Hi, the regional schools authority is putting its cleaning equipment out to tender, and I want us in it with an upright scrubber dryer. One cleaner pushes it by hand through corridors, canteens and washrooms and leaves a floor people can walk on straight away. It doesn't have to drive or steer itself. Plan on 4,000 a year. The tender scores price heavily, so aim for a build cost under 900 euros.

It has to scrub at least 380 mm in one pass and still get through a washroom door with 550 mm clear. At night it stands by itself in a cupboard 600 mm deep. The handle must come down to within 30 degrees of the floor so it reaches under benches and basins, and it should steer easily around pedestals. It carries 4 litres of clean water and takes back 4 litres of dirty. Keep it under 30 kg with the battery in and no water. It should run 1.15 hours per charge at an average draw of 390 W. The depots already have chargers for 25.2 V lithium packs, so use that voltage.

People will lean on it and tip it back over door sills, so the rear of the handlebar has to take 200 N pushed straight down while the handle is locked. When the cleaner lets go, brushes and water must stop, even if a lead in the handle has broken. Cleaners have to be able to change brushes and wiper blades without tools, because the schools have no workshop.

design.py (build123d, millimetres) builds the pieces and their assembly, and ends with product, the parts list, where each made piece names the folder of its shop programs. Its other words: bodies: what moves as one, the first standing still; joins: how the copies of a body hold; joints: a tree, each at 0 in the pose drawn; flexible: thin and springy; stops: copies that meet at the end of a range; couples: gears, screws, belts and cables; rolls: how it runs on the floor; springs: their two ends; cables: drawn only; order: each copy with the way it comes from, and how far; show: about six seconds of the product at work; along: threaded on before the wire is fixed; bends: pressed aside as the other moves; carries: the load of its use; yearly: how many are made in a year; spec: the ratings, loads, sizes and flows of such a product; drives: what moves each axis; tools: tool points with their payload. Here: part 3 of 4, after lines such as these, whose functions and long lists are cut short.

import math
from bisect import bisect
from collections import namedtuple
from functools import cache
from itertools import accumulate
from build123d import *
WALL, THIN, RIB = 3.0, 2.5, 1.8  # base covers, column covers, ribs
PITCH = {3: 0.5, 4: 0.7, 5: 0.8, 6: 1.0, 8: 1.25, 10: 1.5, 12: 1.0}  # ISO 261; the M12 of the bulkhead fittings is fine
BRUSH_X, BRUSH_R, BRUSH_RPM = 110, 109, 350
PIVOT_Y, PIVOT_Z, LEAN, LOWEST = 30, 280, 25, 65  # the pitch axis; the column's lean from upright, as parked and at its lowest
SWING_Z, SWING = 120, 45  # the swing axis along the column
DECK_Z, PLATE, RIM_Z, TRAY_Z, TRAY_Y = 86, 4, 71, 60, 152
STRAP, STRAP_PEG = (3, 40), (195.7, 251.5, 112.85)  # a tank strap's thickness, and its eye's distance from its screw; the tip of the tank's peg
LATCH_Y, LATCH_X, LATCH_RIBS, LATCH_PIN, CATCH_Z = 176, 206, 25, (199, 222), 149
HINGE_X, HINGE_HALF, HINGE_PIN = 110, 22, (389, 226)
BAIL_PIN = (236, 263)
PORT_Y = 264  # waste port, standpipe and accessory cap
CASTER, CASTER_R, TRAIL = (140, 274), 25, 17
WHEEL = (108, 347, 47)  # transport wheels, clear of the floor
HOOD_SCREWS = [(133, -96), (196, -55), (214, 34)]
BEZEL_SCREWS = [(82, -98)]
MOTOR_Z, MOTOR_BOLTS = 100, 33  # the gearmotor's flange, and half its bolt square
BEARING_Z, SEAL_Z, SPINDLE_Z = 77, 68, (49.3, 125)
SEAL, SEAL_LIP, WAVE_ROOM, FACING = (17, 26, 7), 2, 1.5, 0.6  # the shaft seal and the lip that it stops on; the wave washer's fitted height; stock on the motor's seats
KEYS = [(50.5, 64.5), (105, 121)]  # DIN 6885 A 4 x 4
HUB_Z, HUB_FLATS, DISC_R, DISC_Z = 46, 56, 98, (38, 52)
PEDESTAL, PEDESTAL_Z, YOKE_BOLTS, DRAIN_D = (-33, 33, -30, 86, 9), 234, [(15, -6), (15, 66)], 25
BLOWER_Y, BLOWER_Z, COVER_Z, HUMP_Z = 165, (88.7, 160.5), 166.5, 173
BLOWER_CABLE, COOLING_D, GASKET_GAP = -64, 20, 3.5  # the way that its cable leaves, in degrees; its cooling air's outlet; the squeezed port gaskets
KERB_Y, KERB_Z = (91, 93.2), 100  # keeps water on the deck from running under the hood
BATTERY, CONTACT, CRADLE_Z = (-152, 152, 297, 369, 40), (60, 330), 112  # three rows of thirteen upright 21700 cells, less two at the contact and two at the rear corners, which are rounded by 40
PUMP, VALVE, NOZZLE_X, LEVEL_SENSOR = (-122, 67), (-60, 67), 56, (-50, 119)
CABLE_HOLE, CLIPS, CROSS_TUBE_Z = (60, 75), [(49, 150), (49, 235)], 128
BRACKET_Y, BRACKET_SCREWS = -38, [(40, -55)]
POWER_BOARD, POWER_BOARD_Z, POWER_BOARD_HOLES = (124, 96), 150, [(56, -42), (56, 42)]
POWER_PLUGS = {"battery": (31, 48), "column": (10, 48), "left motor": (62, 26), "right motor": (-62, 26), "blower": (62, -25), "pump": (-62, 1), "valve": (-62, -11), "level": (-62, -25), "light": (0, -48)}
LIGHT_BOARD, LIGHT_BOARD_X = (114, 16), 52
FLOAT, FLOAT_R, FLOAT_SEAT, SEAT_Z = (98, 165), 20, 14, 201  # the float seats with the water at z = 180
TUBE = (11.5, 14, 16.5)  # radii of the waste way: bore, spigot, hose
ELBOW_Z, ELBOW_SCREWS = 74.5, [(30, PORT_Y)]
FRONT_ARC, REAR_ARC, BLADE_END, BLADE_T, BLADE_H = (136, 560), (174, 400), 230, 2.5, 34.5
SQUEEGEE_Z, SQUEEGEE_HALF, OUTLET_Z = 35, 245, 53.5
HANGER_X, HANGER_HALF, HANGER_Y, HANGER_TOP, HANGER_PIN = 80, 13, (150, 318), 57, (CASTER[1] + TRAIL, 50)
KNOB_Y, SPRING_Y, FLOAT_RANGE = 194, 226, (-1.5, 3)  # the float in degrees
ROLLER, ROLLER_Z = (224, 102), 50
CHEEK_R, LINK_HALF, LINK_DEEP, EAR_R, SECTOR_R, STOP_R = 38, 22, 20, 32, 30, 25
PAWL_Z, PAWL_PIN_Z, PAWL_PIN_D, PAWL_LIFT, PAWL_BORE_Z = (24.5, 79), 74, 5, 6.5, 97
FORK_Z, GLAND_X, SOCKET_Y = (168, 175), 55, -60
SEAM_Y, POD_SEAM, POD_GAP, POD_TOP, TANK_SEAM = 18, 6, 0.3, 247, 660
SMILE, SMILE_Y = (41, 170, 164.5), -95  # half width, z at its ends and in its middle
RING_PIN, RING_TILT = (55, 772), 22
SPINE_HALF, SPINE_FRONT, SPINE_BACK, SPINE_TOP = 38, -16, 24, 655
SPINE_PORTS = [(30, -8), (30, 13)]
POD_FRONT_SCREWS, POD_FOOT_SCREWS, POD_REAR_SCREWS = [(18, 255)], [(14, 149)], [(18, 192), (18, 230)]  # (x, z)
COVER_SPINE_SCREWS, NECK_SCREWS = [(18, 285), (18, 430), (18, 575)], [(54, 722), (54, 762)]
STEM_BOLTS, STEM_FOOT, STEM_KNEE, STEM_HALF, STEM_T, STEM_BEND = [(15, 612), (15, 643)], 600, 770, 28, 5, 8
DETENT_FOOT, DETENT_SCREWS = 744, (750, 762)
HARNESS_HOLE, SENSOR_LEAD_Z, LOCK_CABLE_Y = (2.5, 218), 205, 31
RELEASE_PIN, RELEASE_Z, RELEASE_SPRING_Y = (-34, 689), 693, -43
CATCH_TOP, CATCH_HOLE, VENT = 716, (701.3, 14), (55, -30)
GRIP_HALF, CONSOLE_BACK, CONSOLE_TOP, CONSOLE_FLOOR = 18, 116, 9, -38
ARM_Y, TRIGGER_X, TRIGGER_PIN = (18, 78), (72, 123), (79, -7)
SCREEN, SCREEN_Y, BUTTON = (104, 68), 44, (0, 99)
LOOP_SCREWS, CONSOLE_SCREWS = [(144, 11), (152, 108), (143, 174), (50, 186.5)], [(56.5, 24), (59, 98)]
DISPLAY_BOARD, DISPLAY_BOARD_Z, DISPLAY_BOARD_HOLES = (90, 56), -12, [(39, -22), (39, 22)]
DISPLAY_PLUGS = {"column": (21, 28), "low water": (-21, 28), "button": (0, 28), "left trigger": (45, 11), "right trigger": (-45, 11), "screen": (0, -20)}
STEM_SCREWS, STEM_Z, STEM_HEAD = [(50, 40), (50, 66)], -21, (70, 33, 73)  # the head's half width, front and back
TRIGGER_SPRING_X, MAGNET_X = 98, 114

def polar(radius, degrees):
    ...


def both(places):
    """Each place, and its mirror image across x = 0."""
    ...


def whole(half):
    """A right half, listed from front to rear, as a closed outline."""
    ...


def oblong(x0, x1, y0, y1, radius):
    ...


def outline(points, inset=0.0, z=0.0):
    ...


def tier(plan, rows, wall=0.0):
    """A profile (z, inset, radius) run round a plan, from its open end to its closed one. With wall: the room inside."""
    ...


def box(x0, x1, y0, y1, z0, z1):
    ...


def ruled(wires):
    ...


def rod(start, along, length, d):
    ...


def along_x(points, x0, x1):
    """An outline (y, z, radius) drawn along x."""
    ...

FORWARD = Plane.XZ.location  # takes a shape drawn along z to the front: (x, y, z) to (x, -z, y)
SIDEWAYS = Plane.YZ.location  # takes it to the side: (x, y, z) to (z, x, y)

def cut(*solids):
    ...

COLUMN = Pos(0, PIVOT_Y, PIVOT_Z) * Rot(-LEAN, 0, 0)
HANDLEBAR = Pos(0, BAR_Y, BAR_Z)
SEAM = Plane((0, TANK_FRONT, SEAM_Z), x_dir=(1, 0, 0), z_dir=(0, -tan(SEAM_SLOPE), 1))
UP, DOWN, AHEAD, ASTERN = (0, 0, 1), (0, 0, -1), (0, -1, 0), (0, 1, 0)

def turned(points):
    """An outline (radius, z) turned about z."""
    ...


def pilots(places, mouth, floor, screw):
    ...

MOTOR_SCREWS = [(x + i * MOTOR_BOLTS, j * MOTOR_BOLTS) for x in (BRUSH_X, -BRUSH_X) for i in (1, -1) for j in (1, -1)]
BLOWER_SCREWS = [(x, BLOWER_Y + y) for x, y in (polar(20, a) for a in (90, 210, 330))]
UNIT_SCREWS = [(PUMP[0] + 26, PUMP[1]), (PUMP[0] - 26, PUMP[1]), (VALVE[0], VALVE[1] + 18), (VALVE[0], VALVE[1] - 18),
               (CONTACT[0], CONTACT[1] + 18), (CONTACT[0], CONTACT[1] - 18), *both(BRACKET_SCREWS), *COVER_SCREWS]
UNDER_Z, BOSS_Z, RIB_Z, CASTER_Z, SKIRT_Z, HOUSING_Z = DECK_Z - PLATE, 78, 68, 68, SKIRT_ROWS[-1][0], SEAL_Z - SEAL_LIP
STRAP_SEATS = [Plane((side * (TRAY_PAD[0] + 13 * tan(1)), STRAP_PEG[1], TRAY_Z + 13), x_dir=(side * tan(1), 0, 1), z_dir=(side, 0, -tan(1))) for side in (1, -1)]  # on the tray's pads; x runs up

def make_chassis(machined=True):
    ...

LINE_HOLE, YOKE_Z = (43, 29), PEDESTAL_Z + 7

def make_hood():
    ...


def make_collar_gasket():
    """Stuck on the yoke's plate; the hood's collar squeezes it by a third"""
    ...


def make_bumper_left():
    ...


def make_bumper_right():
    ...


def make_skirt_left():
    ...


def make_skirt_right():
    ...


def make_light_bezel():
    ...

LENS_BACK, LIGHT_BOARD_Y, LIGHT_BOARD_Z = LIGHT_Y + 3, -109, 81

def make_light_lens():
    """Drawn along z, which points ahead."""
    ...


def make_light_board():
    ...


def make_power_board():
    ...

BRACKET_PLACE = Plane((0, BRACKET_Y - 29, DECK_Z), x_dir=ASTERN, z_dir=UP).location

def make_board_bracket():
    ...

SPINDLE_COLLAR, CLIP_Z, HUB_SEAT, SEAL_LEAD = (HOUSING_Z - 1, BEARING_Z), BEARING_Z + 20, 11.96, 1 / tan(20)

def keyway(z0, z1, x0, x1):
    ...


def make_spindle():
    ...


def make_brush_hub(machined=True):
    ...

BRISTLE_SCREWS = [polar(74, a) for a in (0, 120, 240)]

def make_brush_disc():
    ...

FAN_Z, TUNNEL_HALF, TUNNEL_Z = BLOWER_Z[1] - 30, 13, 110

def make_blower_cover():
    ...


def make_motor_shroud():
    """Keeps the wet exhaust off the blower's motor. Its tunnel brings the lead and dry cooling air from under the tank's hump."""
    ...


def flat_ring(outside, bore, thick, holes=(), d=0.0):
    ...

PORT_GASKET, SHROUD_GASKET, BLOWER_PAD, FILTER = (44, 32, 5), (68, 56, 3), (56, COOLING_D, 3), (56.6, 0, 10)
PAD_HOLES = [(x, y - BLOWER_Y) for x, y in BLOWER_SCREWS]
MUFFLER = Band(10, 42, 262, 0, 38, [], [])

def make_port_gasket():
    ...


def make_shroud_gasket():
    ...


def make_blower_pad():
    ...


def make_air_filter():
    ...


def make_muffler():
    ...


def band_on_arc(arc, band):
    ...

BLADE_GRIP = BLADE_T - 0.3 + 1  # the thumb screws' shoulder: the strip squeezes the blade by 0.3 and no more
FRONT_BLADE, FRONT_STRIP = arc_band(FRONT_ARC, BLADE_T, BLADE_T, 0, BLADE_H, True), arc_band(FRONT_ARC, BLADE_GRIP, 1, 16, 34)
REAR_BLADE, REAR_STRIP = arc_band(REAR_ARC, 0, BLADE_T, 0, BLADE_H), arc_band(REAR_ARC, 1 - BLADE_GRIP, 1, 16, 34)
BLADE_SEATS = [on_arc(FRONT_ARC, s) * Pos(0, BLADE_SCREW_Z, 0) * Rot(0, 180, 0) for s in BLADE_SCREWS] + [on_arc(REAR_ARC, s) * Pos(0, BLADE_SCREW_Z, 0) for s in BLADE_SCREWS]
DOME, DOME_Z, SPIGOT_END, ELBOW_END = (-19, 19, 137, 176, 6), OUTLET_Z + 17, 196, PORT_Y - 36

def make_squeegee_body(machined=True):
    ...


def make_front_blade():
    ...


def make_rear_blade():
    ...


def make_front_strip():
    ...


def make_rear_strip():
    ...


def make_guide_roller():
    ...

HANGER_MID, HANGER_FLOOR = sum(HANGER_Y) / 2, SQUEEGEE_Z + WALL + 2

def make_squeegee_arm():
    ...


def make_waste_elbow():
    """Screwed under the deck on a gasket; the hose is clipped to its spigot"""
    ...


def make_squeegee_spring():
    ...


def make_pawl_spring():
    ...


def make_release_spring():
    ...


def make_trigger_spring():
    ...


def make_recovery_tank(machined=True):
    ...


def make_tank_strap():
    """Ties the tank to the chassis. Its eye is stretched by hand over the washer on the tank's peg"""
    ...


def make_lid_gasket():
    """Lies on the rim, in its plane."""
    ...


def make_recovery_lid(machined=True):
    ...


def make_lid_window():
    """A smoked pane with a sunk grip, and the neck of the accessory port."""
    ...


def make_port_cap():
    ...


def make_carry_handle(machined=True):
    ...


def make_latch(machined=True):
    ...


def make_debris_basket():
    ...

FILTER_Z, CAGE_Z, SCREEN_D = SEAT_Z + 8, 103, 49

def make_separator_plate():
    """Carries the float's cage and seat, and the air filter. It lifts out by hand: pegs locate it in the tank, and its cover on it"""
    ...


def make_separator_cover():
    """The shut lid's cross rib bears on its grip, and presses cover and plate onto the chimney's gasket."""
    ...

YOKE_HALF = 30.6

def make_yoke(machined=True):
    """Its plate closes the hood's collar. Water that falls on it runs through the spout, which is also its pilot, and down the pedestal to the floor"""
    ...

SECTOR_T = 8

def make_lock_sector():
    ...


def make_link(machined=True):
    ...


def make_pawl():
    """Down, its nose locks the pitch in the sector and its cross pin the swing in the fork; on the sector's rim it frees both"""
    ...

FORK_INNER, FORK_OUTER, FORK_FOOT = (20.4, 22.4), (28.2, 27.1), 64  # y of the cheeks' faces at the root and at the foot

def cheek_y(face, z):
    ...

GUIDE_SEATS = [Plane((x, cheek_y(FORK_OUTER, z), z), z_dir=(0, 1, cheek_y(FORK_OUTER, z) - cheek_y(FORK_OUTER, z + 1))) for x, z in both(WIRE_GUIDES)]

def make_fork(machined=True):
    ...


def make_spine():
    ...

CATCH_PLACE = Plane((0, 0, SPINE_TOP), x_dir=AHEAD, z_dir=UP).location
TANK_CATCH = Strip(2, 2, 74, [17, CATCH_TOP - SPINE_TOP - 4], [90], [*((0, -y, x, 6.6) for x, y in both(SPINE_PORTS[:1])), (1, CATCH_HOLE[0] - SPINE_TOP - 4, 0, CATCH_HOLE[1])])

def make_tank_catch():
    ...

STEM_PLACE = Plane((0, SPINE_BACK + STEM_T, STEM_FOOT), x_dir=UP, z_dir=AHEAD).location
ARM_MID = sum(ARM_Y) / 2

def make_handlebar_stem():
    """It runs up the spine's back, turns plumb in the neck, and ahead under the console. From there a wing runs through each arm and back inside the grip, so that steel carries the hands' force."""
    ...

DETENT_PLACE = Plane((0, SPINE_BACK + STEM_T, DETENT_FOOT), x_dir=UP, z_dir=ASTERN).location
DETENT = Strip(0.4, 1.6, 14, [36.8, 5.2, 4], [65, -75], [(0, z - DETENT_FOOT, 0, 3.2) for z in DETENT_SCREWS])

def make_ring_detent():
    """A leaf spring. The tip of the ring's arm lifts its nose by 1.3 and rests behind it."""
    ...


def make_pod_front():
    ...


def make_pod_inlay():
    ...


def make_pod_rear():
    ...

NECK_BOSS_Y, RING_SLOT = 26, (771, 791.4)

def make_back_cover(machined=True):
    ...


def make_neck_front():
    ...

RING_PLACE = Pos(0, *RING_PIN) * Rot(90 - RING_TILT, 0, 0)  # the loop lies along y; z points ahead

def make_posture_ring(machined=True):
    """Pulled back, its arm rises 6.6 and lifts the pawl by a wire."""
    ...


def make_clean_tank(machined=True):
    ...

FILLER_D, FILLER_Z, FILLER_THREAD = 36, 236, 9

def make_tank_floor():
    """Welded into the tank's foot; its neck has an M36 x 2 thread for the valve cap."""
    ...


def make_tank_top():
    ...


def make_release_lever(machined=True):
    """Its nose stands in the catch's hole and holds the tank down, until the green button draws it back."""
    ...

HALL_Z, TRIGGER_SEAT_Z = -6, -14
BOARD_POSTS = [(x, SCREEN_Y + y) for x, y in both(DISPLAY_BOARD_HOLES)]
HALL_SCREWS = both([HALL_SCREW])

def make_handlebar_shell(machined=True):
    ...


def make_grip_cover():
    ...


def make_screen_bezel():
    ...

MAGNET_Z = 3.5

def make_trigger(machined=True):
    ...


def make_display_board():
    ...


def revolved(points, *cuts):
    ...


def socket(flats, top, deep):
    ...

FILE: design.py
@cache
def make_screw(kind, d, length):
    r = d / 2
    if kind == "ISO4762":
        head = {5: 4.25, 6: 5}[d]
        return revolved([(0, -length), (r - 0.6, -length), (r, 0.6 - length), (r, 0), (head, 0), (head, d - 0.5), (head - 0.5, d), (0, d)], socket(d - 1, d, d / 2))
    if kind == "ISO7380":
        head, high = {3: 2.85, 4: 3.8, 5: 4.75, 6: 5.25}[d], 0.55 * d
        return revolved([(0, -length), (r - 0.5, -length), (r, 0.5 - length), (r, 0), (head, 0), (head, 0.2 * high), (0.8 * head, 0.65 * high), (0.45 * head, high), (0, high)], socket(0.6 * d, high, 0.3 * d))
    head, high, tip = 0.94 * d, 0.8 * d, (0.1 * d, 0.8 * d) if kind == "TAPPING" else (r - 0.35, 0.35)
    cross = [Rot(0, 0, a) * box(-0.5 * d, 0.5 * d, -0.1 * d, 0.1 * d, high / 2, d) for a in (0, 90)]
    return revolved([(0, -length), (tip[0], -length), (r, tip[1] - length), (r, 0), (head, 0), (head, 0.55 * high), (0.65 * head, high), (0, high)], *cross)


@cache
def make_dowel(d, length):
    r, c = d / 2, d / 10
    return revolved([(0, 0), (r - c, 0), (r, c), (r, length - c), (r - c, length), (0, length)])


@cache
def make_ring(outside, bore, thick):
    return flat_ring(outside, bore, thick)


E_CLIPS = {12: (9, 18.5, 1.1), 10: (8, 16, 1)}  # DIN 6799, by the shaft: groove, outside, thickness


@cache
def make_circlip(shaft):
    groove, outside, t = E_CLIPS[shaft]
    return revolved([(groove / 2, 0), (outside / 2, 0), (outside / 2, t), (groove / 2, t)], box(0, 10, 0.7 - groove / 2, groove / 2 - 0.7, -1, 2))


@cache
def make_clevis_pin(d):
    """A slip fit, f7, in the yoke's H7 holes."""
    (groove, _, t), r, grip = E_CLIPS[d], d / 2 - 0.015, 2 * YOKE_HALF
    return revolved([(0, -65), (r - 0.8, -65), (r, -63.6), (r, -grip - t - 0.05), (groove / 2, -grip - t - 0.05), (groove / 2, -grip), (r, -grip), (r, 0), (d / 2 + 2, 0), (d / 2 + 2, 1.5), (d / 2 + 1.5, 2), (0, 2)])


@cache
def make_thumb_screw(d, length, head, high, shoulder=0.0):
    r, neck = d / 2, [(d / 2, -shoulder), (d / 2 + 1, -shoulder), (d / 2 + 1, 0)] if shoulder else [(d / 2, 0)]
    flutes = [rod((*polar(head / 2 + head / 40, a), 0), UP, high, head / 8) for a in range(0, 360, 24)]
    return revolved([(0, -shoulder - length), (r - 0.4, -shoulder - length), (r, 0.4 - shoulder - length), *neck, (head / 2, 0), (head / 2, high - 0.6), (head / 2 - 0.6, high), (0, high)], *flutes)


@cache
def make_blade_insert():
    return revolved([(1.5, -4), (2, -4), (2, 0), (1.5, 0)])


@cache
def make_clinch_nut():
    return revolved([(2.5, -0.9), (3.2, -0.9), (3.2, 0), (4.35, 0), (4.35, 2), (2.5, 2)])


@cache
def make_wave_washer():
    """Three waves, drawn 0.3 higher than its room."""
    rise = (WAVE_ROOM + 0.3 - 0.4) / 2
    rims = [Edge.make_spline([Vector(*polar(r, a), rise * (1 + math.cos(math.radians(3 * a)))) for a in range(0, 360, 15)], periodic=True) for r in (13.3, 15.7)]
    with BuildPart() as washer:
        add(Solid.extrude(Face.make_surface_from_curves(*rims), (0, 0, 0.4)))
    return washer.part


@cache
def make_key(z0, z1):
    with BuildPart() as key:
        add(keyway(z0, z1, 3.5, 7.5))
    return key.part


@cache
def make_bush():
    return revolved([(6.03, -11), (6.6, -11), (7, -10.5), (7, 0), (10, 0), (10, 1), (6.03, 1)])


MOTOR_TOP = MOTOR_Z + 109


@cache
def make_gearmotor():
    """Planetary stage, brushless motor with cooling ribs, and the cap over its driver; the pilot holds the bearings down."""
    z = MOTOR_Z
    with BuildPart() as case:
        with BuildSketch(Plane.XZ):
            Polygon((13.6, z - 3), (15.98, z - 3), (15.98, z), (37, z), (37, z + 40), (35, z + 42), (33, z + 42), (33, MOTOR_TOP - 20), (37, MOTOR_TOP - 20), (37, MOTOR_TOP - 3), (34, MOTOR_TOP),
                    (0, MOTOR_TOP), (0, z + 29.3), (12.2, z + 29.3), (12.2, z + 1.8), (8.5, z + 1.8), (8.5, z + 0.5), (13.6, z + 0.5), align=None)
        revolve(axis=Axis.Z)
        with BuildSketch(Plane.XY.offset(z)):
            RectangleRounded(80, 80, 7)
            Circle(30, mode=Mode.SUBTRACT)
            with GridLocations(2 * MOTOR_BOLTS, 2 * MOTOR_BOLTS, 2, 2):
                Circle(2.75, mode=Mode.SUBTRACT)
        extrude(amount=6)
        with PolarLocations(0, 18):
            add(box(32, 36.5, -1.2, 1.2, z + 44, MOTOR_TOP - 22))
    return case.part


@cache
def make_gearmotor_output():
    return revolved([(6.01, MOTOR_Z + 2), (12, MOTOR_Z + 2), (12, MOTOR_Z + 29), (6.01, MOTOR_Z + 29)], box(0, 7.8, -2, 2, MOTOR_Z, MOTOR_Z + 30))

@cache
def make_bristle_ring():
    low, top = DISC_Z[0], DISC_Z[1] - 3
    with BuildPart() as ring:
        add(turned([(63.5, low), (DISC_R - 3.5, low), (DISC_R - 3.5, top), (63.5, top)]))
        for count, root, tip in ((40, 90.5, BRUSH_R - 4), (30, 79, 89), (24, 68, 72)):
            tuft = ruled([Wire.make_circle(r, Plane((x, 0, z))) for r, x, z in ((3.2, root, low), (4, tip, 0))])
            add([Rot(0, 0, 360 * k / count) * tuft for k in range(count)])
        cut(*pilots(BRISTLE_SCREWS, top, top - 9, 2.9))
    return ring.part


@cache
def make_blower():
    """The working air leaves under the fan's rim. The cooling air enters the motor's side, and leaves by its foot."""
    (foot, top), fan = BLOWER_Z, FAN_Z
    with BuildPart() as case:
        add(turned([(0, foot), (28, foot), (28, fan), (46, fan), (46, top - 6), (40, top), (15, top), (15, top - 2), (39, top - 2), (44, top - 7), (44, fan + 2), (4.1, fan + 2), (4.1, fan - 20), (0, fan - 20)]))
        cut(*(rod((*polar(39, a), fan - 1), UP, 4, 9) for a in range(0, 360, 30)), *(rod((x, y, foot), UP, 11, 4) for x, y in PAD_HOLES))
        cut(turned([(0, foot), (COOLING_D / 2, foot), (COOLING_D / 2, fan - 5), (6, fan - 5), (6, fan - 22), (0, fan - 22)]), *(Rot(0, 0, a) * box(8, 30, -4, 4, fan - 14, fan - 5) for a in range(0, 360, 60)))
    return case.part


@cache
def make_impeller():
    fan = FAN_Z
    with BuildPart() as impeller:
        add(turned([(0, fan - 19.8), (4, fan - 19.8), (4, fan + 8), (39, fan + 8), (39, fan + 10), (7, fan + 10), (4, fan + 20), (0, fan + 20)]))
        with PolarLocations(0, 9):
            add(Pos(14, 0, 0) * Rot(0, 0, 40) * box(0, 26, -0.5, 0.5, fan + 9, fan + 21))
    return impeller.part


@cache
def make_battery():
    with BuildPart() as pack:
        add(tier(whole([(BATTERY[1], BATTERY[2], 6), (BATTERY[1], *BATTERY[3:])]), [(DECK_Z, 0, 0), (HUMP_Z - 3.5, 0.5, 5)]))
        cut(box(CONTACT[0] - 9.5, CONTACT[0] + 9.5, CONTACT[1] - 24.5, CONTACT[1] + 24.5, DECK_Z, DECK_Z + 9), box(CONTACT[0] - 6, CONTACT[0] + 6, CONTACT[1] - 11, CONTACT[1] + 11, DECK_Z, DECK_Z + 17))
    return pack.part


def footed(body, half, wide):
    """A unit on a 3 mm foot with two M4 holes along y."""
    with BuildPart() as unit:
        with BuildSketch():
            RectangleRounded(wide, 2 * half + 10, 4)
            with Locations((0, half), (0, -half)):
                Circle(2.25, mode=Mode.SUBTRACT)
        extrude(amount=3)
        add(body)
    return unit.part


@cache
def make_battery_contact():
    return footed([box(-5, 5, -10, 10, -9, 17)], 18, 16)


@cache
def make_pump():
    return footed([box(-17, 17, -19, 19, 2, 30), rod((0, 0, 30), UP, 40, 30), rod((0, 0, 70), UP, 10, 10), rod((8, -19, 18), AHEAD, 8, 6)], 26, 24)


@cache
def make_valve():
    return footed([box(-10, 10, -12, 12, 2, 48), rod((0, 0, 48), UP, 26, 20), rod((-16, 8, 18), (1, 0, 0), 7, 6), rod((9, 0, CROSS_TUBE_Z - DECK_Z), (1, 0, 0), 7, 6),
                   rod((VALVE[0] * -1 - NOZZLE_X, -11, CROSS_TUBE_Z - DECK_Z), AHEAD, 2.5, 6)], 18, 16)


@cache
def make_nozzle():
    return revolved([(1, -9), (4, -9), (4, 0), (6, 0), (6, 5), (2.5, 5), (2.5, 16), (1, 16)])


@cache
def make_level_sensor():
    return revolved([(0, -8), (4, -8), (4, 0), (6, 0), (6, 78), (0, 78)])


@cache
def make_caster_stem():
    return revolved([(0, 54), (6, 54), (6, 62), (17, 62), (17, CASTER_Z), (5, CASTER_Z), (5, CASTER_Z + 15), (0, CASTER_Z + 15)])


@cache
def make_caster_fork():
    with BuildPart() as fork:
        add([along_x([(TRAIL - 7, CASTER_R - 7, 6), (TRAIL + 7, CASTER_R - 7, 6), (TRAIL + 5, 55, 0), (-17, 55, 0)], x, x + 2) for x in (19, -21)])
        add([Solid.extrude(Face(outline(oblong(-21, 21, -19, TRAIL + 5, 2), 0, 53)), (0, 0, 3)), rod((0, 0, 55), UP, 6.9, 36), rod((-22, TRAIL, CASTER_R), (1, 0, 0), 44, 7)])
        cut(rod((0, 0, 53.9), UP, 9, 12.1))
    return fork.part


@cache
def make_caster_wheel():
    r = CASTER_R
    half = [(9, 18.7), (10, 17), (17, 17), (18, 18.5), (r - 3, 18.5), (r, 15.5), (r, 6), (r - 3, 3), (9, 3)]
    return revolved([(3.55, 18.7), *half, *((x, -z) for x, z in reversed(half)), (3.55, -18.7)])


@cache
def make_transport_wheel():
    half = [(7, 9.6), (8, 7), (17, 7), (18, 8.5), (22, 8.5), (25, 5.5)]
    return revolved([(3.05, 9.6), *half, *((x, -z) for x, z in reversed(half)), (3.05, -9.6)])


@cache
def make_suction_hose():
    """Two cuffs, and between them five folds that let the squeegee float."""
    (_, bore, outside), free = TUBE, ELBOW_END - SPIGOT_END - 2
    folds = [(bore + 0.2 + 2.6 * (k % 2), 15 + free * k / 10) for k in range(11)]
    return revolved([(bore, 0), (outside, 0), (outside, 14), *((r + 0.9, z) for r, z in folds), (outside, free + 16), (outside, free + 30), (bore, free + 30), (bore, free + 16), *reversed(folds), (bore, 14)])


@cache
def make_hose_clip():
    r = TUBE[2] - 0.2
    with BuildPart() as clip:
        add([turned([(r, 0), (r + 0.8, 0), (r + 0.8, 8), (r, 8)]), *(Rot(0, 0, a) * box(r + 0.4, r + 8, -0.4, 0.4, 0, 8) for a in (20, -20))])
    return clip.part


@cache
def make_float_screen():
    r, low, top = SCREEN_D / 2, CAGE_Z - 7, SEAT_Z - 2
    slots = [Rot(0, 0, a) * box(r - 3, r + 3, -1.5, 1.5, z, z + 24) for a in range(0, 360, 15) for z in range(low + 4, top - 30, 28)]
    return revolved([(0, low), (r + 0.6, low), (r + 0.9, top), (r + 0.05, top), (r - 0.03, SEAT_Z - 10), (r - 0.1, low + 0.8), (0, low + 0.8)], *slots)


@cache
def make_float_ball():
    with BuildPart() as ball:
        Sphere(FLOAT_R)
    return ball.part


@cache
def make_vent_valve():
    return revolved([(0, -9), (1, -9), (3.2, -4), (3.2, 0), (4.5, 0), (4.5, 1), (1.5, 1), (1.5, -4), (0, -8)])


@cache
def make_bulkhead():
    return revolved([(0, -15), (6, -15), (6, 0), (8.5, 0), (8.5, 4), (5, 4), (5, 14), (0, 14)])


@cache
def make_tank_socket():
    top = FILLER_Z - 3
    with BuildPart() as part:
        add([turned([(0, FORK_Z[1] - 12), (5, FORK_Z[1] - 12), (5, FORK_Z[1]), (15, FORK_Z[1]), (15, top), (10, top), (10, top - 13), (0, top - 13)]), rod((-22, 0, 214), (1, 0, 0), 8, 6)])
    return part.part


@cache
def make_tank_cap():
    z, r = FILLER_Z, FILLER_D / 2
    return revolved([(3, z - 14), (9.4, z - 14), (10, z - 13), (10, z - 3), (r + 3, z - 3), (r + 3, z + 9), (r, z + 9), (r, z), (3, z)])


@cache
def make_screen():
    with BuildPart() as screen:
        with BuildSketch(Plane.XY.offset(CONSOLE_TOP - 1.2)):
            RectangleRounded(*SCREEN, 4)
        extrude(amount=1.2)
        add(box(-48, 48, -30, 30, CONSOLE_TOP - 5.2, CONSOLE_TOP - 1.2))
    return screen.part


@cache
def make_power_button():
    return revolved([(0, -18), (5, -18), (5, -9), (6, -9), (6, 0), (7.5, 0), (7, 1), (5, 1), (5, 0.6), (0, 0.6)])


@cache
def make_nut(d, flats, high):
    with BuildPart() as nut:
        with BuildSketch():
            RegularPolygon(flats / 2, 6, major_radius=False)
            Circle(d / 2, mode=Mode.SUBTRACT)
        extrude(amount=high)
    return nut.part


@cache
def make_grommet(hole, bore, long=4.5):
    return revolved([(bore / 2, -long), (hole / 2 - 0.4, -long), (hole / 2 + 0.15, 0.7 - long), (hole / 2 + 0.15, 0), (hole / 2 + 2, 0), (hole / 2 + 2, 1.5), (bore / 2, 1.5)])


@cache
def make_cable_clip():
    """Hangs from its foot, round the battery's two leads."""
    x = CABLE_HOLE[0] - CLIPS[0][0]
    with BuildPart() as clip:
        with BuildSketch(Plane.XZ):
            with Locations((x, -6)):
                SlotOverall(13.8, 8.2)
            with Locations((3, -0.75)):
                Rectangle(14, 1.5)
            with Locations((x - 2.5, -2)):
                Rectangle(3, 2)
            with Locations((x, -6)):
                SlotOverall(10.8, 5.2, mode=Mode.SUBTRACT)
        extrude(amount=5, both=True)
        cut(rod((0, 0, -2), UP, 3, 4.3))
    return clip.part


@cache
def make_hall_sensor():
    with BuildPart() as sensor:
        add(box(-4, 4, -14, 4, 0, 4))
        cut(rod((0, 0, 0), UP, 4, 3.2))
    return sensor.part


# ---------------------------------------------------------------- Places
def driven(point, along):
    """The place of a screw whose head bears at point and whose shank points along."""
    return Plane(point, z_dir=-Vector(along)).location


def pinned(middle, along, length):
    return Plane(Vector(middle) - Vector(along) * length / 2, z_dir=along).location


ACROSS, HERE, TURNED = (1, 0, 0), Location(), Rot(0, 0, 180)
BRUSHES = [Pos(BRUSH_X, 0, 0), Pos(-BRUSH_X, 0, 0)]  # left, right
CASTERS = [Pos(x, y, 0) for x, y in both([CASTER])]
LATCHES = [Pos(0, LATCH_Y, 0) * turn * SIDEWAYS for turn in (HERE, TURNED)]
TRIGGERS = [HANDLEBAR * Pos(0, ARM_MID, 0) * turn for turn in (HERE, TURNED)]
GROMMETS = [*(driven((side * (PEDESTAL[1] - 0.7), VALVE[1], CROSS_TUBE_Z), (-side, 0, 0)) for side in (1, -1)),
            COLUMN * driven((0, SPINE_FRONT, SENSOR_LEAD_Z), ASTERN), *(driven((x, y, UNDER_Z), UP) for x, y in BLOWER_SCREWS)]
HARNESS_SLEEVE = COLUMN * driven((SPINE_HALF, *HARNESS_HOLE), (-1, 0, 0))
BOARD_Y, SPACER_Z, BALL_Z = BRACKET_Y - 8, BLOWER_Z[0] - 8, CAGE_Z - 6.2 + FLOAT_R
HANGERS = [HANGER_X, -HANGER_X]
YOKE_PINS = {12: PIVOT_Z, 10: PIVOT_Z - STOP_R}

if __name__ == "__main__":
    small, cover = make_screw("TAPPING", 2.9, 9.5), make_screw("TAPPING", 3.5, 9.5)
    assembly = Compound(children=[
        HERE * make_chassis(),  # Chassis-1
        HERE * make_hood(),  # Hood-1
        Pos(0, 0, YOKE_Z) * make_collar_gasket(),  # Collar gasket-1
        HERE * make_bumper_left(),  # Bumper left-1
        HERE * make_bumper_right(),  # Bumper right-1
        HERE * make_skirt_left(),  # Skirt left-1
        HERE * make_skirt_right(),  # Skirt right-1
        HERE * make_light_bezel(),  # Light bezel-1
        FORWARD * make_light_lens(),  # Light lens-1
        Pos(0, LIGHT_BOARD_Y + 1.6, LIGHT_BOARD_Z) * FORWARD * make_light_board(),  # Light board-1
        *[driven((x, LIGHT_BOARD_Y + 1.6, LIGHT_BOARD_Z), AHEAD) * make_screw("TAPPING", 2.2, 6.5) for x in (LIGHT_BOARD_X, -LIGHT_BOARD_X)],  # Light screw
        *[driven((x, y, 65.5), UP) * make_screw("TAPPING", 4.2, 32) for x, y in both(HOOD_SCREWS + BEZEL_SCREWS)],  # Hood screw
        *[place * make_gearmotor() for place in BRUSHES],  # Gearmotor
        *[place * make_gearmotor_output() for place in BRUSHES],  # Gearmotor output
        *[Pos(x, y, MOTOR_Z + 6) * make_screw("ISO4762", 5, 16) for x, y in MOTOR_SCREWS],  # Motor screw
        *[place * make_spindle() for place in BRUSHES],  # Spindle
        *[place * Pos(0, 0, BEARING_Z + z) * make_ring(32, 18.5, 10) for place in BRUSHES for z in (0, 10)],  # Bearing outer ring
        *[place * Pos(0, 0, BEARING_Z + z) * make_ring(18.4, 12, 10) for place in BRUSHES for z in (0, 10)],  # Bearing inner ring
        *[place * Pos(0, 0, SEAL_Z) * make_ring(SEAL[1], SEAL[0], SEAL[2]) for place in BRUSHES],  # Shaft seal
        *[place * Pos(0, 0, BEARING_Z - WAVE_ROOM) * make_wave_washer() for place in BRUSHES],  # Wave washer
        *[place * Pos(0, 0, CLIP_Z) * make_circlip(12) for place in BRUSHES],  # Circlip
        *[place * make_key(*KEYS[0]) for place in BRUSHES],  # Hub key
        *[place * make_key(*KEYS[1]) for place in BRUSHES],  # Motor key
        *[place * make_brush_hub() for place in BRUSHES],  # Brush hub
        *[place * Pos(0, 0, HUB_Z) * make_ring(37, 21, 3) for place in BRUSHES],  # Ring magnet
        *[place * Pos(0, 0, HUB_Z + 1.8) * make_ring(15, 5.3, 1.2) for place in BRUSHES],  # Hub washer
        *[place * driven((0, 0, HUB_Z + 1.8), UP) * make_screw("ISO7380", 5, 12) for place in BRUSHES],  # Hub screw
        *[place * make_brush_disc() for place in BRUSHES],  # Brush disc
        *[place * Pos(0, 0, HUB_Z - 3) * make_ring(37, 21, 3) for place in BRUSHES],  # Steel ring
        *[place * make_bristle_ring() for place in BRUSHES],  # Bristle ring
        *[place * Pos(x, y, DISC_Z[1]) * small for place in BRUSHES for x, y in BRISTLE_SCREWS],  # Bristle screw
        BRACKET_PLACE * make_board_bracket(),  # Board bracket-1
        *[Pos(x, BRACKET_Y, POWER_BOARD_Z + z) * FORWARD * make_ring(4.2, 3, 8) for x, z in both(POWER_BOARD_HOLES)],  # Standoff
        Pos(0, BOARD_Y, POWER_BOARD_Z) * FORWARD * make_power_board(),  # Power board-1
        *[driven((x, BOARD_Y - 1.6, POWER_BOARD_Z + z), ASTERN) * make_screw("ISO7045", 3, 6) for x, z in both(POWER_BOARD_HOLES)],  # Board screw
        Pos(*PUMP, DECK_Z) * Rot(0, 0, 90) * make_pump(),  # Pump-1
        Pos(*VALVE, DECK_Z) * make_valve(),  # Valve-1
        *[Pos(x, 0, DECK_Z) * make_nozzle() for x in (NOZZLE_X, -NOZZLE_X)],  # Nozzle
        Pos(*LEVEL_SENSOR, DECK_Z) * make_level_sensor(),  # Level sensor-1
        Pos(*CONTACT, DECK_Z) * make_battery_contact(),  # Battery contact-1
        HERE * make_battery(),  # Battery-1
        *[Pos(x, y, DECK_Z + (2 if y < 0 else 3)) * make_screw("ISO7380", 4, 10) for x, y in UNIT_SCREWS],  # Unit screw
        *[Pos(x, y, BOSS_Z) * make_cable_clip() for x, y in CLIPS],  # Cable clip
        *[driven((x, y, BOSS_Z - 1.5), UP) * make_screw("ISO7380", 4, 8) for x, y in CLIPS],  # Clip screw
        Pos(*CABLE_HOLE, DECK_Z) * make_grommet(20, 15),  # Deck grommet-1
        *[place * make_grommet(10, 6.6) for place in GROMMETS],  # Grommet
        HARNESS_SLEEVE * make_grommet(10, 6.6, 14),  # Harness sleeve-1
        Pos(0, BLOWER_Y, DECK_Z) * make_blower_pad(),  # Blower pad-1
        Pos(0, BLOWER_Y, 0) * make_motor_shroud(),  # Motor shroud-1
        Pos(0, BLOWER_Y, FAN_Z - SHROUD_GASKET[2]) * make_shroud_gasket(),  # Shroud gasket-1
        Pos(0, BLOWER_Y, 0) * make_blower(),  # Blower-1
        Pos(0, BLOWER_Y, 0) * make_impeller(),  # Impeller-1
        *[Pos(x, y, SPACER_Z) * make_ring(7, 4.3, 8) for x, y in BLOWER_SCREWS],  # Blower spacer
        *[Pos(x, y, SPACER_Z - 1) * make_ring(12, 4.3, 1) for x, y in BLOWER_SCREWS],  # Blower washer
        *[driven((x, y, SPACER_Z - 1), UP) * make_screw("ISO7380", 4, 16) for x, y in BLOWER_SCREWS],  # Blower screw
        Pos(0, BLOWER_Y, DECK_Z) * Rot(0, 0, BLOWER_CABLE + 70) * Pos(0, -MUFFLER.radius - MUFFLER.t, 0) * TURNED * FORWARD * make_muffler(),  # Muffler-1
        Pos(0, BLOWER_Y, 0) * make_blower_cover(),  # Blower cover-1
        *[Pos(0, y, z) * make_port_gasket() for y, z in ((BLOWER_Y, BLOWER_Z[1]), (BLOWER_Y, COVER_Z), (PORT_Y, DECK_Z - GASKET_GAP), (BLOWER_Y, SEAT_Z - PORT_GASKET[2]), (PORT_Y, ELBOW_Z))],  # Port gasket
        *[place * make_caster_stem() for place in CASTERS],  # Caster stem
        *[place * make_caster_fork() for place in CASTERS],  # Caster fork
        *[place * Pos(0, TRAIL, CASTER_R) * SIDEWAYS * make_caster_wheel() for place in CASTERS],  # Caster wheel
        *[Pos(point) * SIDEWAYS * make_transport_wheel() for point in both([WHEEL])],  # Transport wheel
        *[pinned(point, ACROSS, 30) * make_dowel(6, 30) for point in both([WHEEL])],  # Wheel pin
        HERE * make_squeegee_body(),  # Squeegee body-1
        band_on_arc(FRONT_ARC, FRONT_BLADE) * make_front_blade(),  # Front blade-1
        band_on_arc(REAR_ARC, REAR_BLADE) * make_rear_blade(),  # Rear blade-1
        band_on_arc(FRONT_ARC, FRONT_STRIP) * make_front_strip(),  # Front strip-1
        band_on_arc(REAR_ARC, REAR_STRIP) * make_rear_strip(),  # Rear strip-1
        *[seat * make_blade_insert() for seat in BLADE_SEATS],  # Blade insert
        *[seat * Pos(0, 0, BLADE_GRIP) * make_thumb_screw(3, 4, 10, 6, BLADE_GRIP) for seat in BLADE_SEATS],  # Blade screw
        *[Pos(x, y, ROLLER_Z + 0.2) * make_guide_roller() for x, y in both([ROLLER])],  # Guide roller
        *[Pos(x, y, ROLLER_Z + 8.5) * make_ring(12, 4.3, 1) for x, y in both([ROLLER])],  # Roller washer
        *[Pos(x, y, ROLLER_Z + 9.5) * make_screw("TAPPING", 3.5, 13) for x, y in both([ROLLER])],  # Roller screw
        *[Plane((x - HANGER_HALF, HANGER_MID, HANGER_TOP), x_dir=DOWN, z_dir=ACROSS).location * make_squeegee_arm() for x in HANGERS],  # Squeegee arm
        *[Pos(x, KNOB_Y, HANGER_FLOOR) * make_clinch_nut() for x in HANGERS],  # Arm nut
        *[pinned((x, *HANGER_PIN), ACROSS, 30) * make_dowel(6, 30) for x in HANGERS],  # Arm pin
        *[driven((x, KNOB_Y, SQUEEGEE_Z), UP) * make_thumb_screw(5, 10, 20, 10) for x in HANGERS],  # Squeegee knob
        *[Pos(x, SPRING_Y, HANGER_FLOOR) * make_squeegee_spring() for x in HANGERS],  # Squeegee spring
        HERE * make_waste_elbow(),  # Waste elbow-1
        *[driven((x, y, ELBOW_Z - THIN), UP) * make_screw("ISO7380", 4, 10) for x, y in both(ELBOW_SCREWS)],  # Elbow screw
        Plane((0, SPIGOT_END - 14, OUTLET_Z), z_dir=ASTERN).location * make_suction_hose(),  # Suction hose-1
        Plane((0, ELBOW_END + 3, OUTLET_Z), x_dir=ACROSS, z_dir=ASTERN).location * make_hose_clip(),  # Hose clip-1
        HERE * make_recovery_tank(),  # Recovery tank-1
        *[seat.location * make_ring(20, 4.3, 7) for seat in STRAP_SEATS],  # Strap spacer
        *[seat.offset(7).location * make_tank_strap() for seat in STRAP_SEATS],  # Tank strap
        *[seat.offset(7 + STRAP[0]).location * make_ring(12, 4.3, 1) for seat in STRAP_SEATS],  # Strap washer
        *[seat.offset(8 + STRAP[0]).location * make_screw("ISO7380", 4, 16) for seat in STRAP_SEATS],  # Strap screw
        *[driven((side * STRAP_PEG[0], *STRAP_PEG[1:]), (-side, 0, 0)) * make_ring(12, 4.3, 1) for side in (1, -1)],  # Peg washer
        *[driven((side * (STRAP_PEG[0] + 1), *STRAP_PEG[1:]), (-side, 0, 0)) * cover for side in (1, -1)],  # Peg screw
        SEAM.location * make_lid_gasket(),  # Lid gasket-1
        HERE * make_debris_basket(),  # Debris basket-1
        Pos(*FLOAT, BALL_Z) * make_float_ball(),  # Float ball-1
        Pos(*FLOAT, 0) * make_float_screen(),  # Float screen-1
        HERE * make_separator_plate(),  # Separator plate-1
        Pos(0, BLOWER_Y, FILTER_Z) * make_air_filter(),  # Air filter-1
        HERE * make_separator_cover(),  # Separator cover-1
        HERE * make_recovery_lid(),  # Recovery lid-1
        HERE * make_lid_window(),  # Lid window-1
        Pos(0, PORT_Y, 0) * make_port_cap(),  # Port cap-1
        HERE * make_carry_handle(),  # Carry handle-1
        *[pinned((x, *BAIL_PIN), ACROSS, 32) * make_dowel(5, 32) for x in (159.5, -159.5)],  # Handle pin
        *[place * make_latch() for place in LATCHES],  # Latch
        *[pinned((x, LATCH_Y, LATCH_PIN[1]), ASTERN, 66) * make_dowel(5, 66) for x in (LATCH_PIN[0], -LATCH_PIN[0])],  # Latch pin
        *[pinned((x, *HINGE_PIN), ACROSS, 52) * make_dowel(5, 52) for x in (HINGE_X, -HINGE_X)],  # Hinge pin
        HERE * make_yoke(),  # Yoke-1
        *[Pos(x, y, YOKE_Z) * make_screw("ISO7380", 6, 20) for x, y in both(YOKE_BOLTS)],  # Yoke bolt
        Pos(-SECTOR_T / 2, PIVOT_Y, PIVOT_Z) * SIDEWAYS * make_lock_sector(),  # Lock sector-1
        driven((YOKE_HALF, PIVOT_Y, YOKE_PINS[12]), (-1, 0, 0)) * make_clevis_pin(12),  # Pitch pin-1
        driven((YOKE_HALF, PIVOT_Y, YOKE_PINS[10]), (-1, 0, 0)) * make_clevis_pin(10),  # Stop pin-1
        Plane((-YOKE_HALF, PIVOT_Y, YOKE_PINS[12]), x_dir=ASTERN, z_dir=(-1, 0, 0)).location * make_circlip(12),  # Pitch clip-1
        Plane((-YOKE_HALF, PIVOT_Y, YOKE_PINS[10]), x_dir=ASTERN, z_dir=(-1, 0, 0)).location * make_circlip(10),  # Stop clip-1
        COLUMN * make_link(),  # Link-1
        *[COLUMN * driven(point, along) * make_bush() for side in (1, -1) for point, along in (((side * LINK_HALF, 0, 0), (-side, 0, 0)), ((0, side * LINK_DEEP, SWING_Z), (0, -side, 0)))],  # Bush
        COLUMN * make_pawl(),  # Pawl-1
        COLUMN * pinned((0, 8.5, PAWL_PIN_Z), ASTERN, 50) * make_dowel(PAWL_PIN_D + 0.08, 50),  # Pawl pin-1
        COLUMN * pinned((0, LOCK_CABLE_Y, PAWL_PIN_Z), ASTERN, 5) * make_ring(9, PAWL_PIN_D + 0.08, 5),  # Wire clamp-1
        COLUMN * Pos(0, 0, PAWL_Z[1]) * make_pawl_spring(),  # Pawl spring-1
        COLUMN * make_fork(),  # Fork-1
        COLUMN * pinned((0, 0, SWING_Z), ASTERN, 55) * make_dowel(12, 55),  # Swing pin-1
        *[COLUMN * seat.location * make_ring(20, 4.3, 7) for seat in GUIDE_SEATS],  # Wire guide
        *[COLUMN * seat.offset(7).location * make_screw("ISO7380", 4, 12) for seat in GUIDE_SEATS],  # Wire guide screw
        *[place * make_bulkhead() for place in (COLUMN * Pos(GLAND_X, 0, FORK_Z[1]), Pos(*LINE_HOLE, YOKE_Z))],  # Harness connector
        *[place * make_bulkhead() for place in (COLUMN * Pos(-GLAND_X, 0, FORK_Z[1]), Pos(-LINE_HOLE[0], LINE_HOLE[1], YOKE_Z))],  # Tube union
        COLUMN * Pos(0, SOCKET_Y, 0) * make_tank_socket(),  # Tank socket-1
        COLUMN * make_spine(),  # Spine-1
        *[COLUMN * driven((x, y, FORK_Z[0]), UP) * make_screw("ISO4762", 6, 25) for x, y in both(SPINE_PORTS)],  # Spine bolt
        COLUMN * CATCH_PLACE * make_tank_catch(),  # Tank catch-1
        *[COLUMN * Pos(x, y, SPINE_TOP + TANK_CATCH.t) * make_screw("ISO7380", 6, 12) for x, y in both(SPINE_PORTS[:1])],  # Catch screw
        COLUMN * STEM_PLACE * make_handlebar_stem(),  # Handlebar stem-1
        *[COLUMN * driven((x, SPINE_BACK + STEM_T, z), AHEAD) * make_screw("ISO7380", 5, 12) for x, z in both(STEM_BOLTS)],  # Stem bolt
        COLUMN * DETENT_PLACE * make_ring_detent(),  # Ring detent-1
        *[COLUMN * driven((0, SPINE_BACK + STEM_T + DETENT.t, z), AHEAD) * make_screw("ISO7380", 3, 6) for z in DETENT_SCREWS],  # Detent screw
        COLUMN * make_pod_front(),  # Pod front-1
        COLUMN * Pos(0, SMILE_Y + 3, 0) * FORWARD * make_pod_inlay(),  # Pod inlay-1
        *[COLUMN * driven((x, 0.03 - cheek_y(FORK_INNER, z), z), AHEAD) * make_screw("TAPPING", 2.9, 13) for x, z in both(POD_FOOT_SCREWS)],  # Pod screw
        COLUMN * make_pod_rear(),  # Pod rear-1
        COLUMN * make_back_cover(),  # Back cover-1
        COLUMN * make_neck_front(),  # Neck front-1
        *[COLUMN * driven((x, SPINE_FRONT - 3, z), ASTERN) * cover for x, z in both(POD_FRONT_SCREWS)],  # Cover screw
        *[COLUMN * driven((x, SPINE_BACK + THIN, z), AHEAD) * cover for x, z in both(POD_REAR_SCREWS + COVER_SPINE_SCREWS)],  # Cover screw
        *[COLUMN * driven((x, NECK_BOSS_Y + THIN, z), AHEAD) * cover for x, z in both(NECK_SCREWS)],  # Cover screw
        COLUMN * RING_PLACE * make_posture_ring(),  # Posture ring-1
        COLUMN * pinned((0, *RING_PIN), ACROSS, 32) * make_dowel(4, 32),  # Ring pin-1
        COLUMN * make_clean_tank(),  # Clean tank-1
        COLUMN * make_tank_floor(),  # Tank floor-1
        COLUMN * Pos(0, SOCKET_Y, 0) * make_tank_cap(),  # Tank cap-1
        COLUMN * Pos(*VENT, TANK_SEAM) * make_vent_valve(),  # Vent valve-1
        COLUMN * make_tank_top(),  # Tank top-1
        COLUMN * make_release_lever(),  # Release lever-1
        COLUMN * pinned((0, *RELEASE_PIN), ACROSS, 33) * make_dowel(3, 33),  # Release pin-1
        COLUMN * Pos(0, RELEASE_SPRING_Y, TANK_SEAM) * make_release_spring(),  # Release spring-1
        HANDLEBAR * make_handlebar_shell(),  # Handlebar shell-1
        *[HANDLEBAR * Pos(x, y, STEM_Z + STEM_T) * make_screw("TAPPING", 4.2, 16) for x, y in both(STEM_SCREWS)],  # Stem screw
        HANDLEBAR * Pos(0, SCREEN_Y, DISPLAY_BOARD_Z) * make_display_board(),  # Display board-1
        HANDLEBAR * make_grip_cover(),  # Grip cover-1
        HANDLEBAR * make_screen_bezel(),  # Screen bezel-1
        HANDLEBAR * Pos(0, SCREEN_Y, 0) * make_screen(),  # Screen-1
        HANDLEBAR * Pos(*BUTTON, CONSOLE_TOP) * make_power_button(),  # Power button-1
        HANDLEBAR * Pos(*BUTTON, CONSOLE_TOP - THIN - 2) * make_nut(12, 14, 2),  # Button nut-1
        *[place * make_trigger() for place in TRIGGERS],  # Trigger
        *[place * Pos(MAGNET_X, 0, MAGNET_Z) * make_ring(6, 0, 3) for place in TRIGGERS],  # Trigger magnet

        *[place * Pos(TRIGGER_SPRING_X, 0, TRIGGER_SEAT_Z) * make_trigger_spring() for place in TRIGGERS],  # Trigger spring
        *[HANDLEBAR * pinned((x, ARM_Y[1] - 28, TRIGGER_PIN[1]), ASTERN, 55) * make_dowel(4, 55) for x in (TRIGGER_PIN[0], -TRIGGER_PIN[0])],  # Trigger pin
        *[HANDLEBAR * Pos(x, y, HALL_Z) * make_hall_sensor() for x, y in HALL_SCREWS],  # Hall sensor
        *[HANDLEBAR * Pos(x, y, HALL_Z + 4) * small for x, y in HALL_SCREWS],  # Bar screw
        *[HANDLEBAR * Pos(x, y, DISPLAY_BOARD_Z + 1.6) * small for x, y in BOARD_POSTS],  # Bar screw
        *[HANDLEBAR * driven((x, y, -THIN), UP) * small for x, y in both(LOOP_SCREWS + CONSOLE_SCREWS)],  # Bar screw
    ])


# ---------------------------------------------------------------- The product
GREY, DARK, BLACK, GREEN, PALE = "#4a4c50 plastic", "#3a3c40 plastic", "#18191b plastic", "#a4d41e plastic", "#77797d plastic"
BLACK_PAINT, STEEL, BLACKENED = "#1b1c1e paint", "stainless steel", "blackened steel"
LID_OPEN, HANDLE_UP, LATCH_OPEN, RING_PULL, RELEASE_PUSH, TRIGGER_PUSH = 106, 96, 15, 24, 20, 8.1


def made(material, finish, *names, **more):
    return {name: {"folder": name.lower().replace(" ", "_"), "material": material, "finish": finish, **more} for name in names}


def unit(what, grams, finish, material=None, threads=None):
    return {"bought": what, "grams": grams, "finish": finish, **({"material": material} if material else {}), **({"threads": threads} if threads else {})}


def pin(kind, d, long, material):
    return unit(f"{kind} {d} x {long}", round(0.0062 * d * d * long, 1), STEEL, material)


def thread(male, d, start, end, pitch=None):
    return {"male": male, "d": d, "pitch": pitch or PITCH[d], "from": start, "to": end}


def each(name, first, last=None):
    """Copies 1 to first, or first to last."""
    return [f"{name}-{k}" for k in (range(first, last + 1) if last else range(1, first + 1))]


def at(place, *point):
    return [round(v, 3) for v in (place * Pos(*point)).position]


def way(place, *direction):
    return [round(v, 5) for v in (place * Pos(*direction)).position - place.position]


def put(names, come=UP, travel=60, place=HERE):
    return {"put": [names] if isinstance(names, str) else names, "from": way(place, *come), "travel": travel}


def group(name, first, *steps):
    return {"group": name, "steps": [{"put": [first]}, *steps]}


def hinge(name, on, point, axis, turn=None, place=HERE, **more):
    return {"name": name, "type": "hinge", "on": on, "moves": name, "at": at(place, *point), "axis": way(place, *axis), **({"range": turn} if turn else {}), **more}


def slide(name, on, point, travel, place=HERE, **more):
    return {**hinge(name, on, point, UP, travel, place, **more), "type": "slide"}


def stop(joint, value, *between):
    return {"joint": joint, "at": value, "between": list(between)}


def on(body, place, *points):
    return [(body, Vector(at(place, *point))) for point in points]


def cable(d, finish, stations):
    """A cable along straight runs between stations (body, point), with the widest bends that fit, up to five diameters."""
    points, through = [point for _, point in stations], []
    runs = [b - a for a, b in zip(points, points[1:])]
    slopes = [0, *(math.tan(math.radians(a.get_angle(b)) / 2) for a, b in zip(runs, runs[1:])), 0]
    room = [0.98 * run.length / max(a + b, 1e-6) for run, a, b in zip(runs, slopes, slopes[1:])]
    for k, (body, point) in enumerate(stations[1:-1], 1):
        a, b, reach = runs[k - 1].normalized(), runs[k].normalized(), min(max(5 * d * slopes[k], 4), slopes[k] * min(room[k - 1], room[k]))
        bend = Edge.make_tangent_arc(point - a * reach, a, point + b * reach)
        through += [(body, bend @ t, bend % t) for t in (0, 0.5, 1)]
    through = [(*stations[0], runs[0].normalized()), *through, (*stations[-1], runs[-1].normalized())]
    through = [t for t, after in zip(through, through[1:]) if (t[1] - after[1]).length > 1.5 or t is through[0]] + through[-1:]
    return {"d": d, "finish": finish, "through": [[body, [round(v, 2) for v in point], [round(v, 4) for v in heading]] for body, point, heading in through]}


def base(*points):
    return on("frame", HERE, *points)


def column(*points):
    return on("swing", COLUMN, *points)


def bar(*points):
    return on("swing", HANDLEBAR, *points)


def joint_loop(side):
    """The sleeve that loops beside the link, from the yoke's fitting to the fork's. It is 225 long, and the full swing takes up 217."""
    x, y = LINE_HOLE
    return [*base((side * x, y, YOKE_Z + 14), (side * x, y, 279), (side * 84, 82, 296)), *on("pitch", COLUMN, (side * 6, 20, 81)), *column((side * 60, 0, 114), (side * GLAND_X, 0, FORK_Z[1] - 15))]


def to_top(plug, across=0.0):
    """Down into a plug on the power board's top edge."""
    x = POWER_PLUGS[plug][0] + across
    return (x, PLUG_Y, LANE_Z), (x, PLUG_Y, POWER_BOARD_Z + POWER_BOARD[1] / 2)


def to_side(plug):
    """From outside into a plug on one of its side edges."""
    x, z = POWER_PLUGS[plug]
    return (x + math.copysign(24, x), PLUG_Y, POWER_BOARD_Z + z), (x - math.copysign(3, x), PLUG_Y, POWER_BOARD_Z + z)


def to_display(plug):
    x, y = DISPLAY_PLUGS[plug]
    return x, SCREEN_Y + y, DISPLAY_PLUG_Z


def up_the_column(side, plug):
    """Inside the spine, through the neck, and round the stem into the console."""
    x = DISPLAY_PLUGS[plug][0]
    return [*column((side * 15, 2.5, 300), (side * 15, 9, 650), (side * 20, 19.3, 695), (side * 36, 19.5, 738)), *bar((side * 36, 93, -68), (x, 99, -40), (x, 99, DISPLAY_PLUG_Z), to_display(plug))]


GEARMOTOR = "brushless planetary gear motor 24 V 150 W, 10:1, 350 rpm, 12 mm keyed hollow shaft, with Hall sensors and a driver with direction input, 13.2 A limit and thermal cut-out"
BLOWER = "brushless bypass vacuum motor 24 V 250 W, 20 kPa, with its own cooling fan and a driver with 20 A limit and thermal cut-out"
CASTER_UNIT = "twin-wheel swivel caster 50 mm, M10 stem, 40 kg"
SIDES = list(enumerate(("left", "right"), 1))
PLUG_Y, DISPLAY_PLUG_Z = BOARD_Y - 5, DISPLAY_BOARD_Z + 4.5  # where the leads meet their plugs
FITTING_Z, DRIP_Z, LANE_Z, LEAD_Z = YOKE_Z - 15, 204, 219, KERB_Z + 3.5
POWER_LEAD, SIGNAL_LEAD, WATER_TUBE = "black rubber", "grey plastic", "#cfe3ee plastic"

product = {
    "name": "Upright twin-disc floor scrubber dryer",
    "yearly": 4000,
    "pieces": {
        **made("aluminium A380", BLACK_PAINT, "Chassis", "Yoke", "Link", "Fork", "Brush hub"),
        **made("ABS", GREY, "Hood", "Recovery tank", "Recovery lid", "Brush disc"),
        **made("PC-ABS", GREY, "Pod front", "Pod rear", "Back cover", "Handlebar shell", "Grip cover", "Screen bezel"),
        **made("PC-ABS", DARK, "Neck front"),
        **made("ABS", BLACK, "Light bezel", "Blower cover", "Motor shroud", "Waste elbow"),
        **made("acrylic", GREEN, "Pod inlay"),
        **made("TPU", GREY, "Bumper left", "Bumper right"),
        **made("PP", GREY, "Skirt left", "Skirt right", "Clean tank", "Tank top"),
        **made("PP", GREY, "Tank floor", threads=[thread(True, FILLER_D, (0, SOCKET_Y, FILLER_Z), (0, SOCKET_Y, FILLER_Z + FILLER_THREAD), 2)]),
        **made("PP", DARK, "Separator plate", "Separator cover"),
        **made("PP", "#c9ced3 plastic", "Debris basket"),
        **made("TPU", GREEN, "Port cap"),
        **made("PC", "#f4f8fa plastic", "Light lens"),
        **made("copolyester", "#5d6167 plastic", "Lid window"),
        **made("PA6-GF30", BLACK, "Squeegee body"),
        **made("PA6-GF30", GREY, "Carry handle", "Posture ring"),
        **made("PA6-GF30", PALE, "Latch"),
        **made("PC-ABS", GREEN, "Trigger"),
        **made("acetal (POM)", GREEN, "Release lever"),
        **made("acetal (POM)", BLACK, "Guide roller"),
        **made("rubber NR", "#2f6fa8 rubber", "Front blade", "Rear blade"),
        **made("rubber EPDM", "black rubber", "Blower pad", "Tank strap"),
        **made("foam", "black foam", "Port gasket", "Shroud gasket", "Collar gasket", "Lid gasket", "Muffler", "Air filter"),  # the gaskets soft closed-cell NBR, the others open-cell polyurethane
        **made("stainless steel 304", STEEL, "Front strip", "Rear strip", "Tank catch", "Squeegee spring", "Pawl spring", "Release spring", "Trigger spring"),
        **made("stainless steel 420", STEEL, "Pawl"),
        **made("stainless steel 304", BLACK_PAINT, "Squeegee arm"),
        **made("spring steel", "zinc steel", "Ring detent", flexible=True),
        **made("stainless steel 420", STEEL, "Spindle", threads=[thread(False, 5, (0, 0, SPINDLE_Z[0]), (0, 0, SPINDLE_Z[0] + 13))]),
        **made("wear steel 450 HB", BLACK_PAINT, "Lock sector"),
        **made("structural steel S355", "zinc steel", "Handlebar stem"),
        **made("aluminium 5052-H32", "aluminium", "Board bracket"),
        **made("aluminium 6063-T6", "#3a3c40 paint", "Spine"),
        **made("FR4", "green", "Power board", "Display board", "Light board"),
        **{name: {"bought": what} for name, what in {"Standoff": "STANDOFF M3x8", "Bearing outer ring": "BEARING 6201", "Bearing inner ring": "BEARING 6201", "Trigger magnet": "MAGNET 6x3",
                                                     "Steel ring": "ISO7089 M20", "Blade insert": "INSERT M3x4"}.items()},
        **{name: {"bought": what, "material": "stainless steel 304", "finish": STEEL} for name, what in {
            "Light screw": "TAPPING 2.2x6.5", "Hood screw": "TAPPING 4.2x32", "Bristle screw": "TAPPING 2.9x9.5", "Roller screw": "TAPPING 3.5x13", "Cover screw": "TAPPING 3.5x9.5",
            "Pod screw": "TAPPING 2.9x13", "Stem screw": "TAPPING 4.2x16", "Bar screw": "TAPPING 2.9x9.5", "Motor screw": "ISO4762 M5x16", "Hub screw": "ISO7380 M5x12", "Board screw": "ISO7045 M3x6",
            "Unit screw": "ISO7380 M4x10", "Blower screw": "ISO7380 M4x16", "Clip screw": "ISO7380 M4x8", "Elbow screw": "ISO7380 M4x10", "Wire guide screw": "ISO7380 M4x12", "Detent screw": "ISO7380 M3x6",
            "Spine bolt": "ISO4762 M6x25", "Catch screw": "ISO7380 M6x12", "Stem bolt": "ISO7380 M5x12", "Circlip": "DIN6799 9", "Arm nut": "CLINCH M5",
            "Strap screw": "ISO7380 M4x16", "Peg screw": "TAPPING 3.5x9.5", "Wheel pin": "ISO2338 6x30", "Arm pin": "ISO2338 6x30", "Swing pin": "ISO2338 12x55"}.items()},
        **{name: {"bought": what, "material": "stainless steel 304", "finish": BLACKENED} for name, what in {"Yoke bolt": "ISO7380 M6x20", "Pitch clip": "DIN6799 9", "Stop clip": "DIN6799 8"}.items()},
        **{name: {**pin("hardened and ground clevis pin with a groove for an E-clip,", d, 65, "stainless steel 420"), "finish": BLACKENED} for name, d in (("Pitch pin", 12), ("Stop pin", 10))},
        "Pawl pin": pin("heavy coiled spring pin ISO 8748", PAWL_PIN_D, 50, "stainless steel 420"),
        # Pins in plastics grip by a knurl at one end; they are drawn plain
        **{name: pin("knurled hinge pin", d, long, "stainless steel 304") for name, d, long in (
            ("Handle pin", 5, 32), ("Latch pin", 5, 66), ("Hinge pin", 5, 52), ("Ring pin", 4, 32), ("Release pin", 3, 33), ("Trigger pin", 4, 55))},
        "Gearmotor": unit(GEARMOTOR, 2230, "aluminium"),
        "Gearmotor output": unit(GEARMOTOR, 70, "steel"),
        "Shaft seal": unit("radial shaft seal 17 x 26 x 7 with dust lip and stainless spring", 6, "black rubber", "rubber NBR"),
        "Wave washer": {**unit("wave spring washer 31.4 x 26.6 x 0.4 for a 6201 bearing, 3 high when free", 0.7, "steel", "spring steel"), "flexible": True},
        "Blade screw": unit("knurled shoulder thumb screw M3 x 4, shoulder 5 x 3.2", 2, BLACK, "stainless steel 304", [thread(True, 3, (0, 0, -BLADE_GRIP), (0, 0, -BLADE_GRIP - 4))]),
        "Squeegee knob": unit("knurled knob screw M5 x 10, head 20", 6, BLACK, "stainless steel 304", [thread(True, 5, (0, 0, 0), (0, 0, -10))]),
        "Hub key": unit("parallel key DIN 6885 A 4 x 4 x 14", 1.7, STEEL, "stainless steel 304"),
        "Motor key": unit("parallel key DIN 6885 A 4 x 4 x 16", 2, STEEL, "stainless steel 304"),
        "Ring magnet": unit("neodymium ring magnet 37 x 21 x 3, epoxy coated", 16, "nickel"),
        "Hub washer": unit("washer ISO 7093 M5", 1.5, STEEL, "stainless steel 304"),
        **{name: unit("washer ISO 7093 M4", 0.8, STEEL, "stainless steel 304") for name in ("Roller washer", "Blower washer", "Strap washer", "Peg washer")},
        "Bristle ring": unit("tufted brush ring 220 mm, nylon bristles in a PP back", 290, "#151515 plastic", "PP"),
        "Bush": unit("flanged polymer bush 12 x 14 x 12", 1.5, BLACK, "acetal (POM)"),
        "Pump": unit("diaphragm metering pump 24 V 6 W, 0.4 l/min", 220, BLACK),
        "Valve": unit("solenoid valve 24 V 4 W with two outlets", 110, BLACK),
        "Nozzle": unit("barbed nozzle M8 for 4 mm tube", 3, "white plastic", "acetal (POM)", [thread(True, 8, (0, 0, 0), (0, 0, -9))]),
        "Level sensor": unit("capacitive level sensor 5 V, M8 stud", 20, BLACK, None, [thread(True, 8, (0, 0, 0), (0, 0, -8))]),
        "Battery": unit("lithium-ion battery pack 25.2 V 22.5 Ah, 7S5P of 21700 cells, 50 A, with protection board, thermistor and floating socket", 3000, DARK),
        "Battery contact": unit("keyed blade connector 60 A, panel mount", 35, BLACK),
        "Blower": unit(BLOWER, 900, "aluminium", None, [thread(False, 4, (x, y, BLOWER_Z[0]), (x, y, BLOWER_Z[0] + 11)) for x, y in PAD_HOLES]),
        "Impeller": unit(BLOWER, 120, "aluminium"),
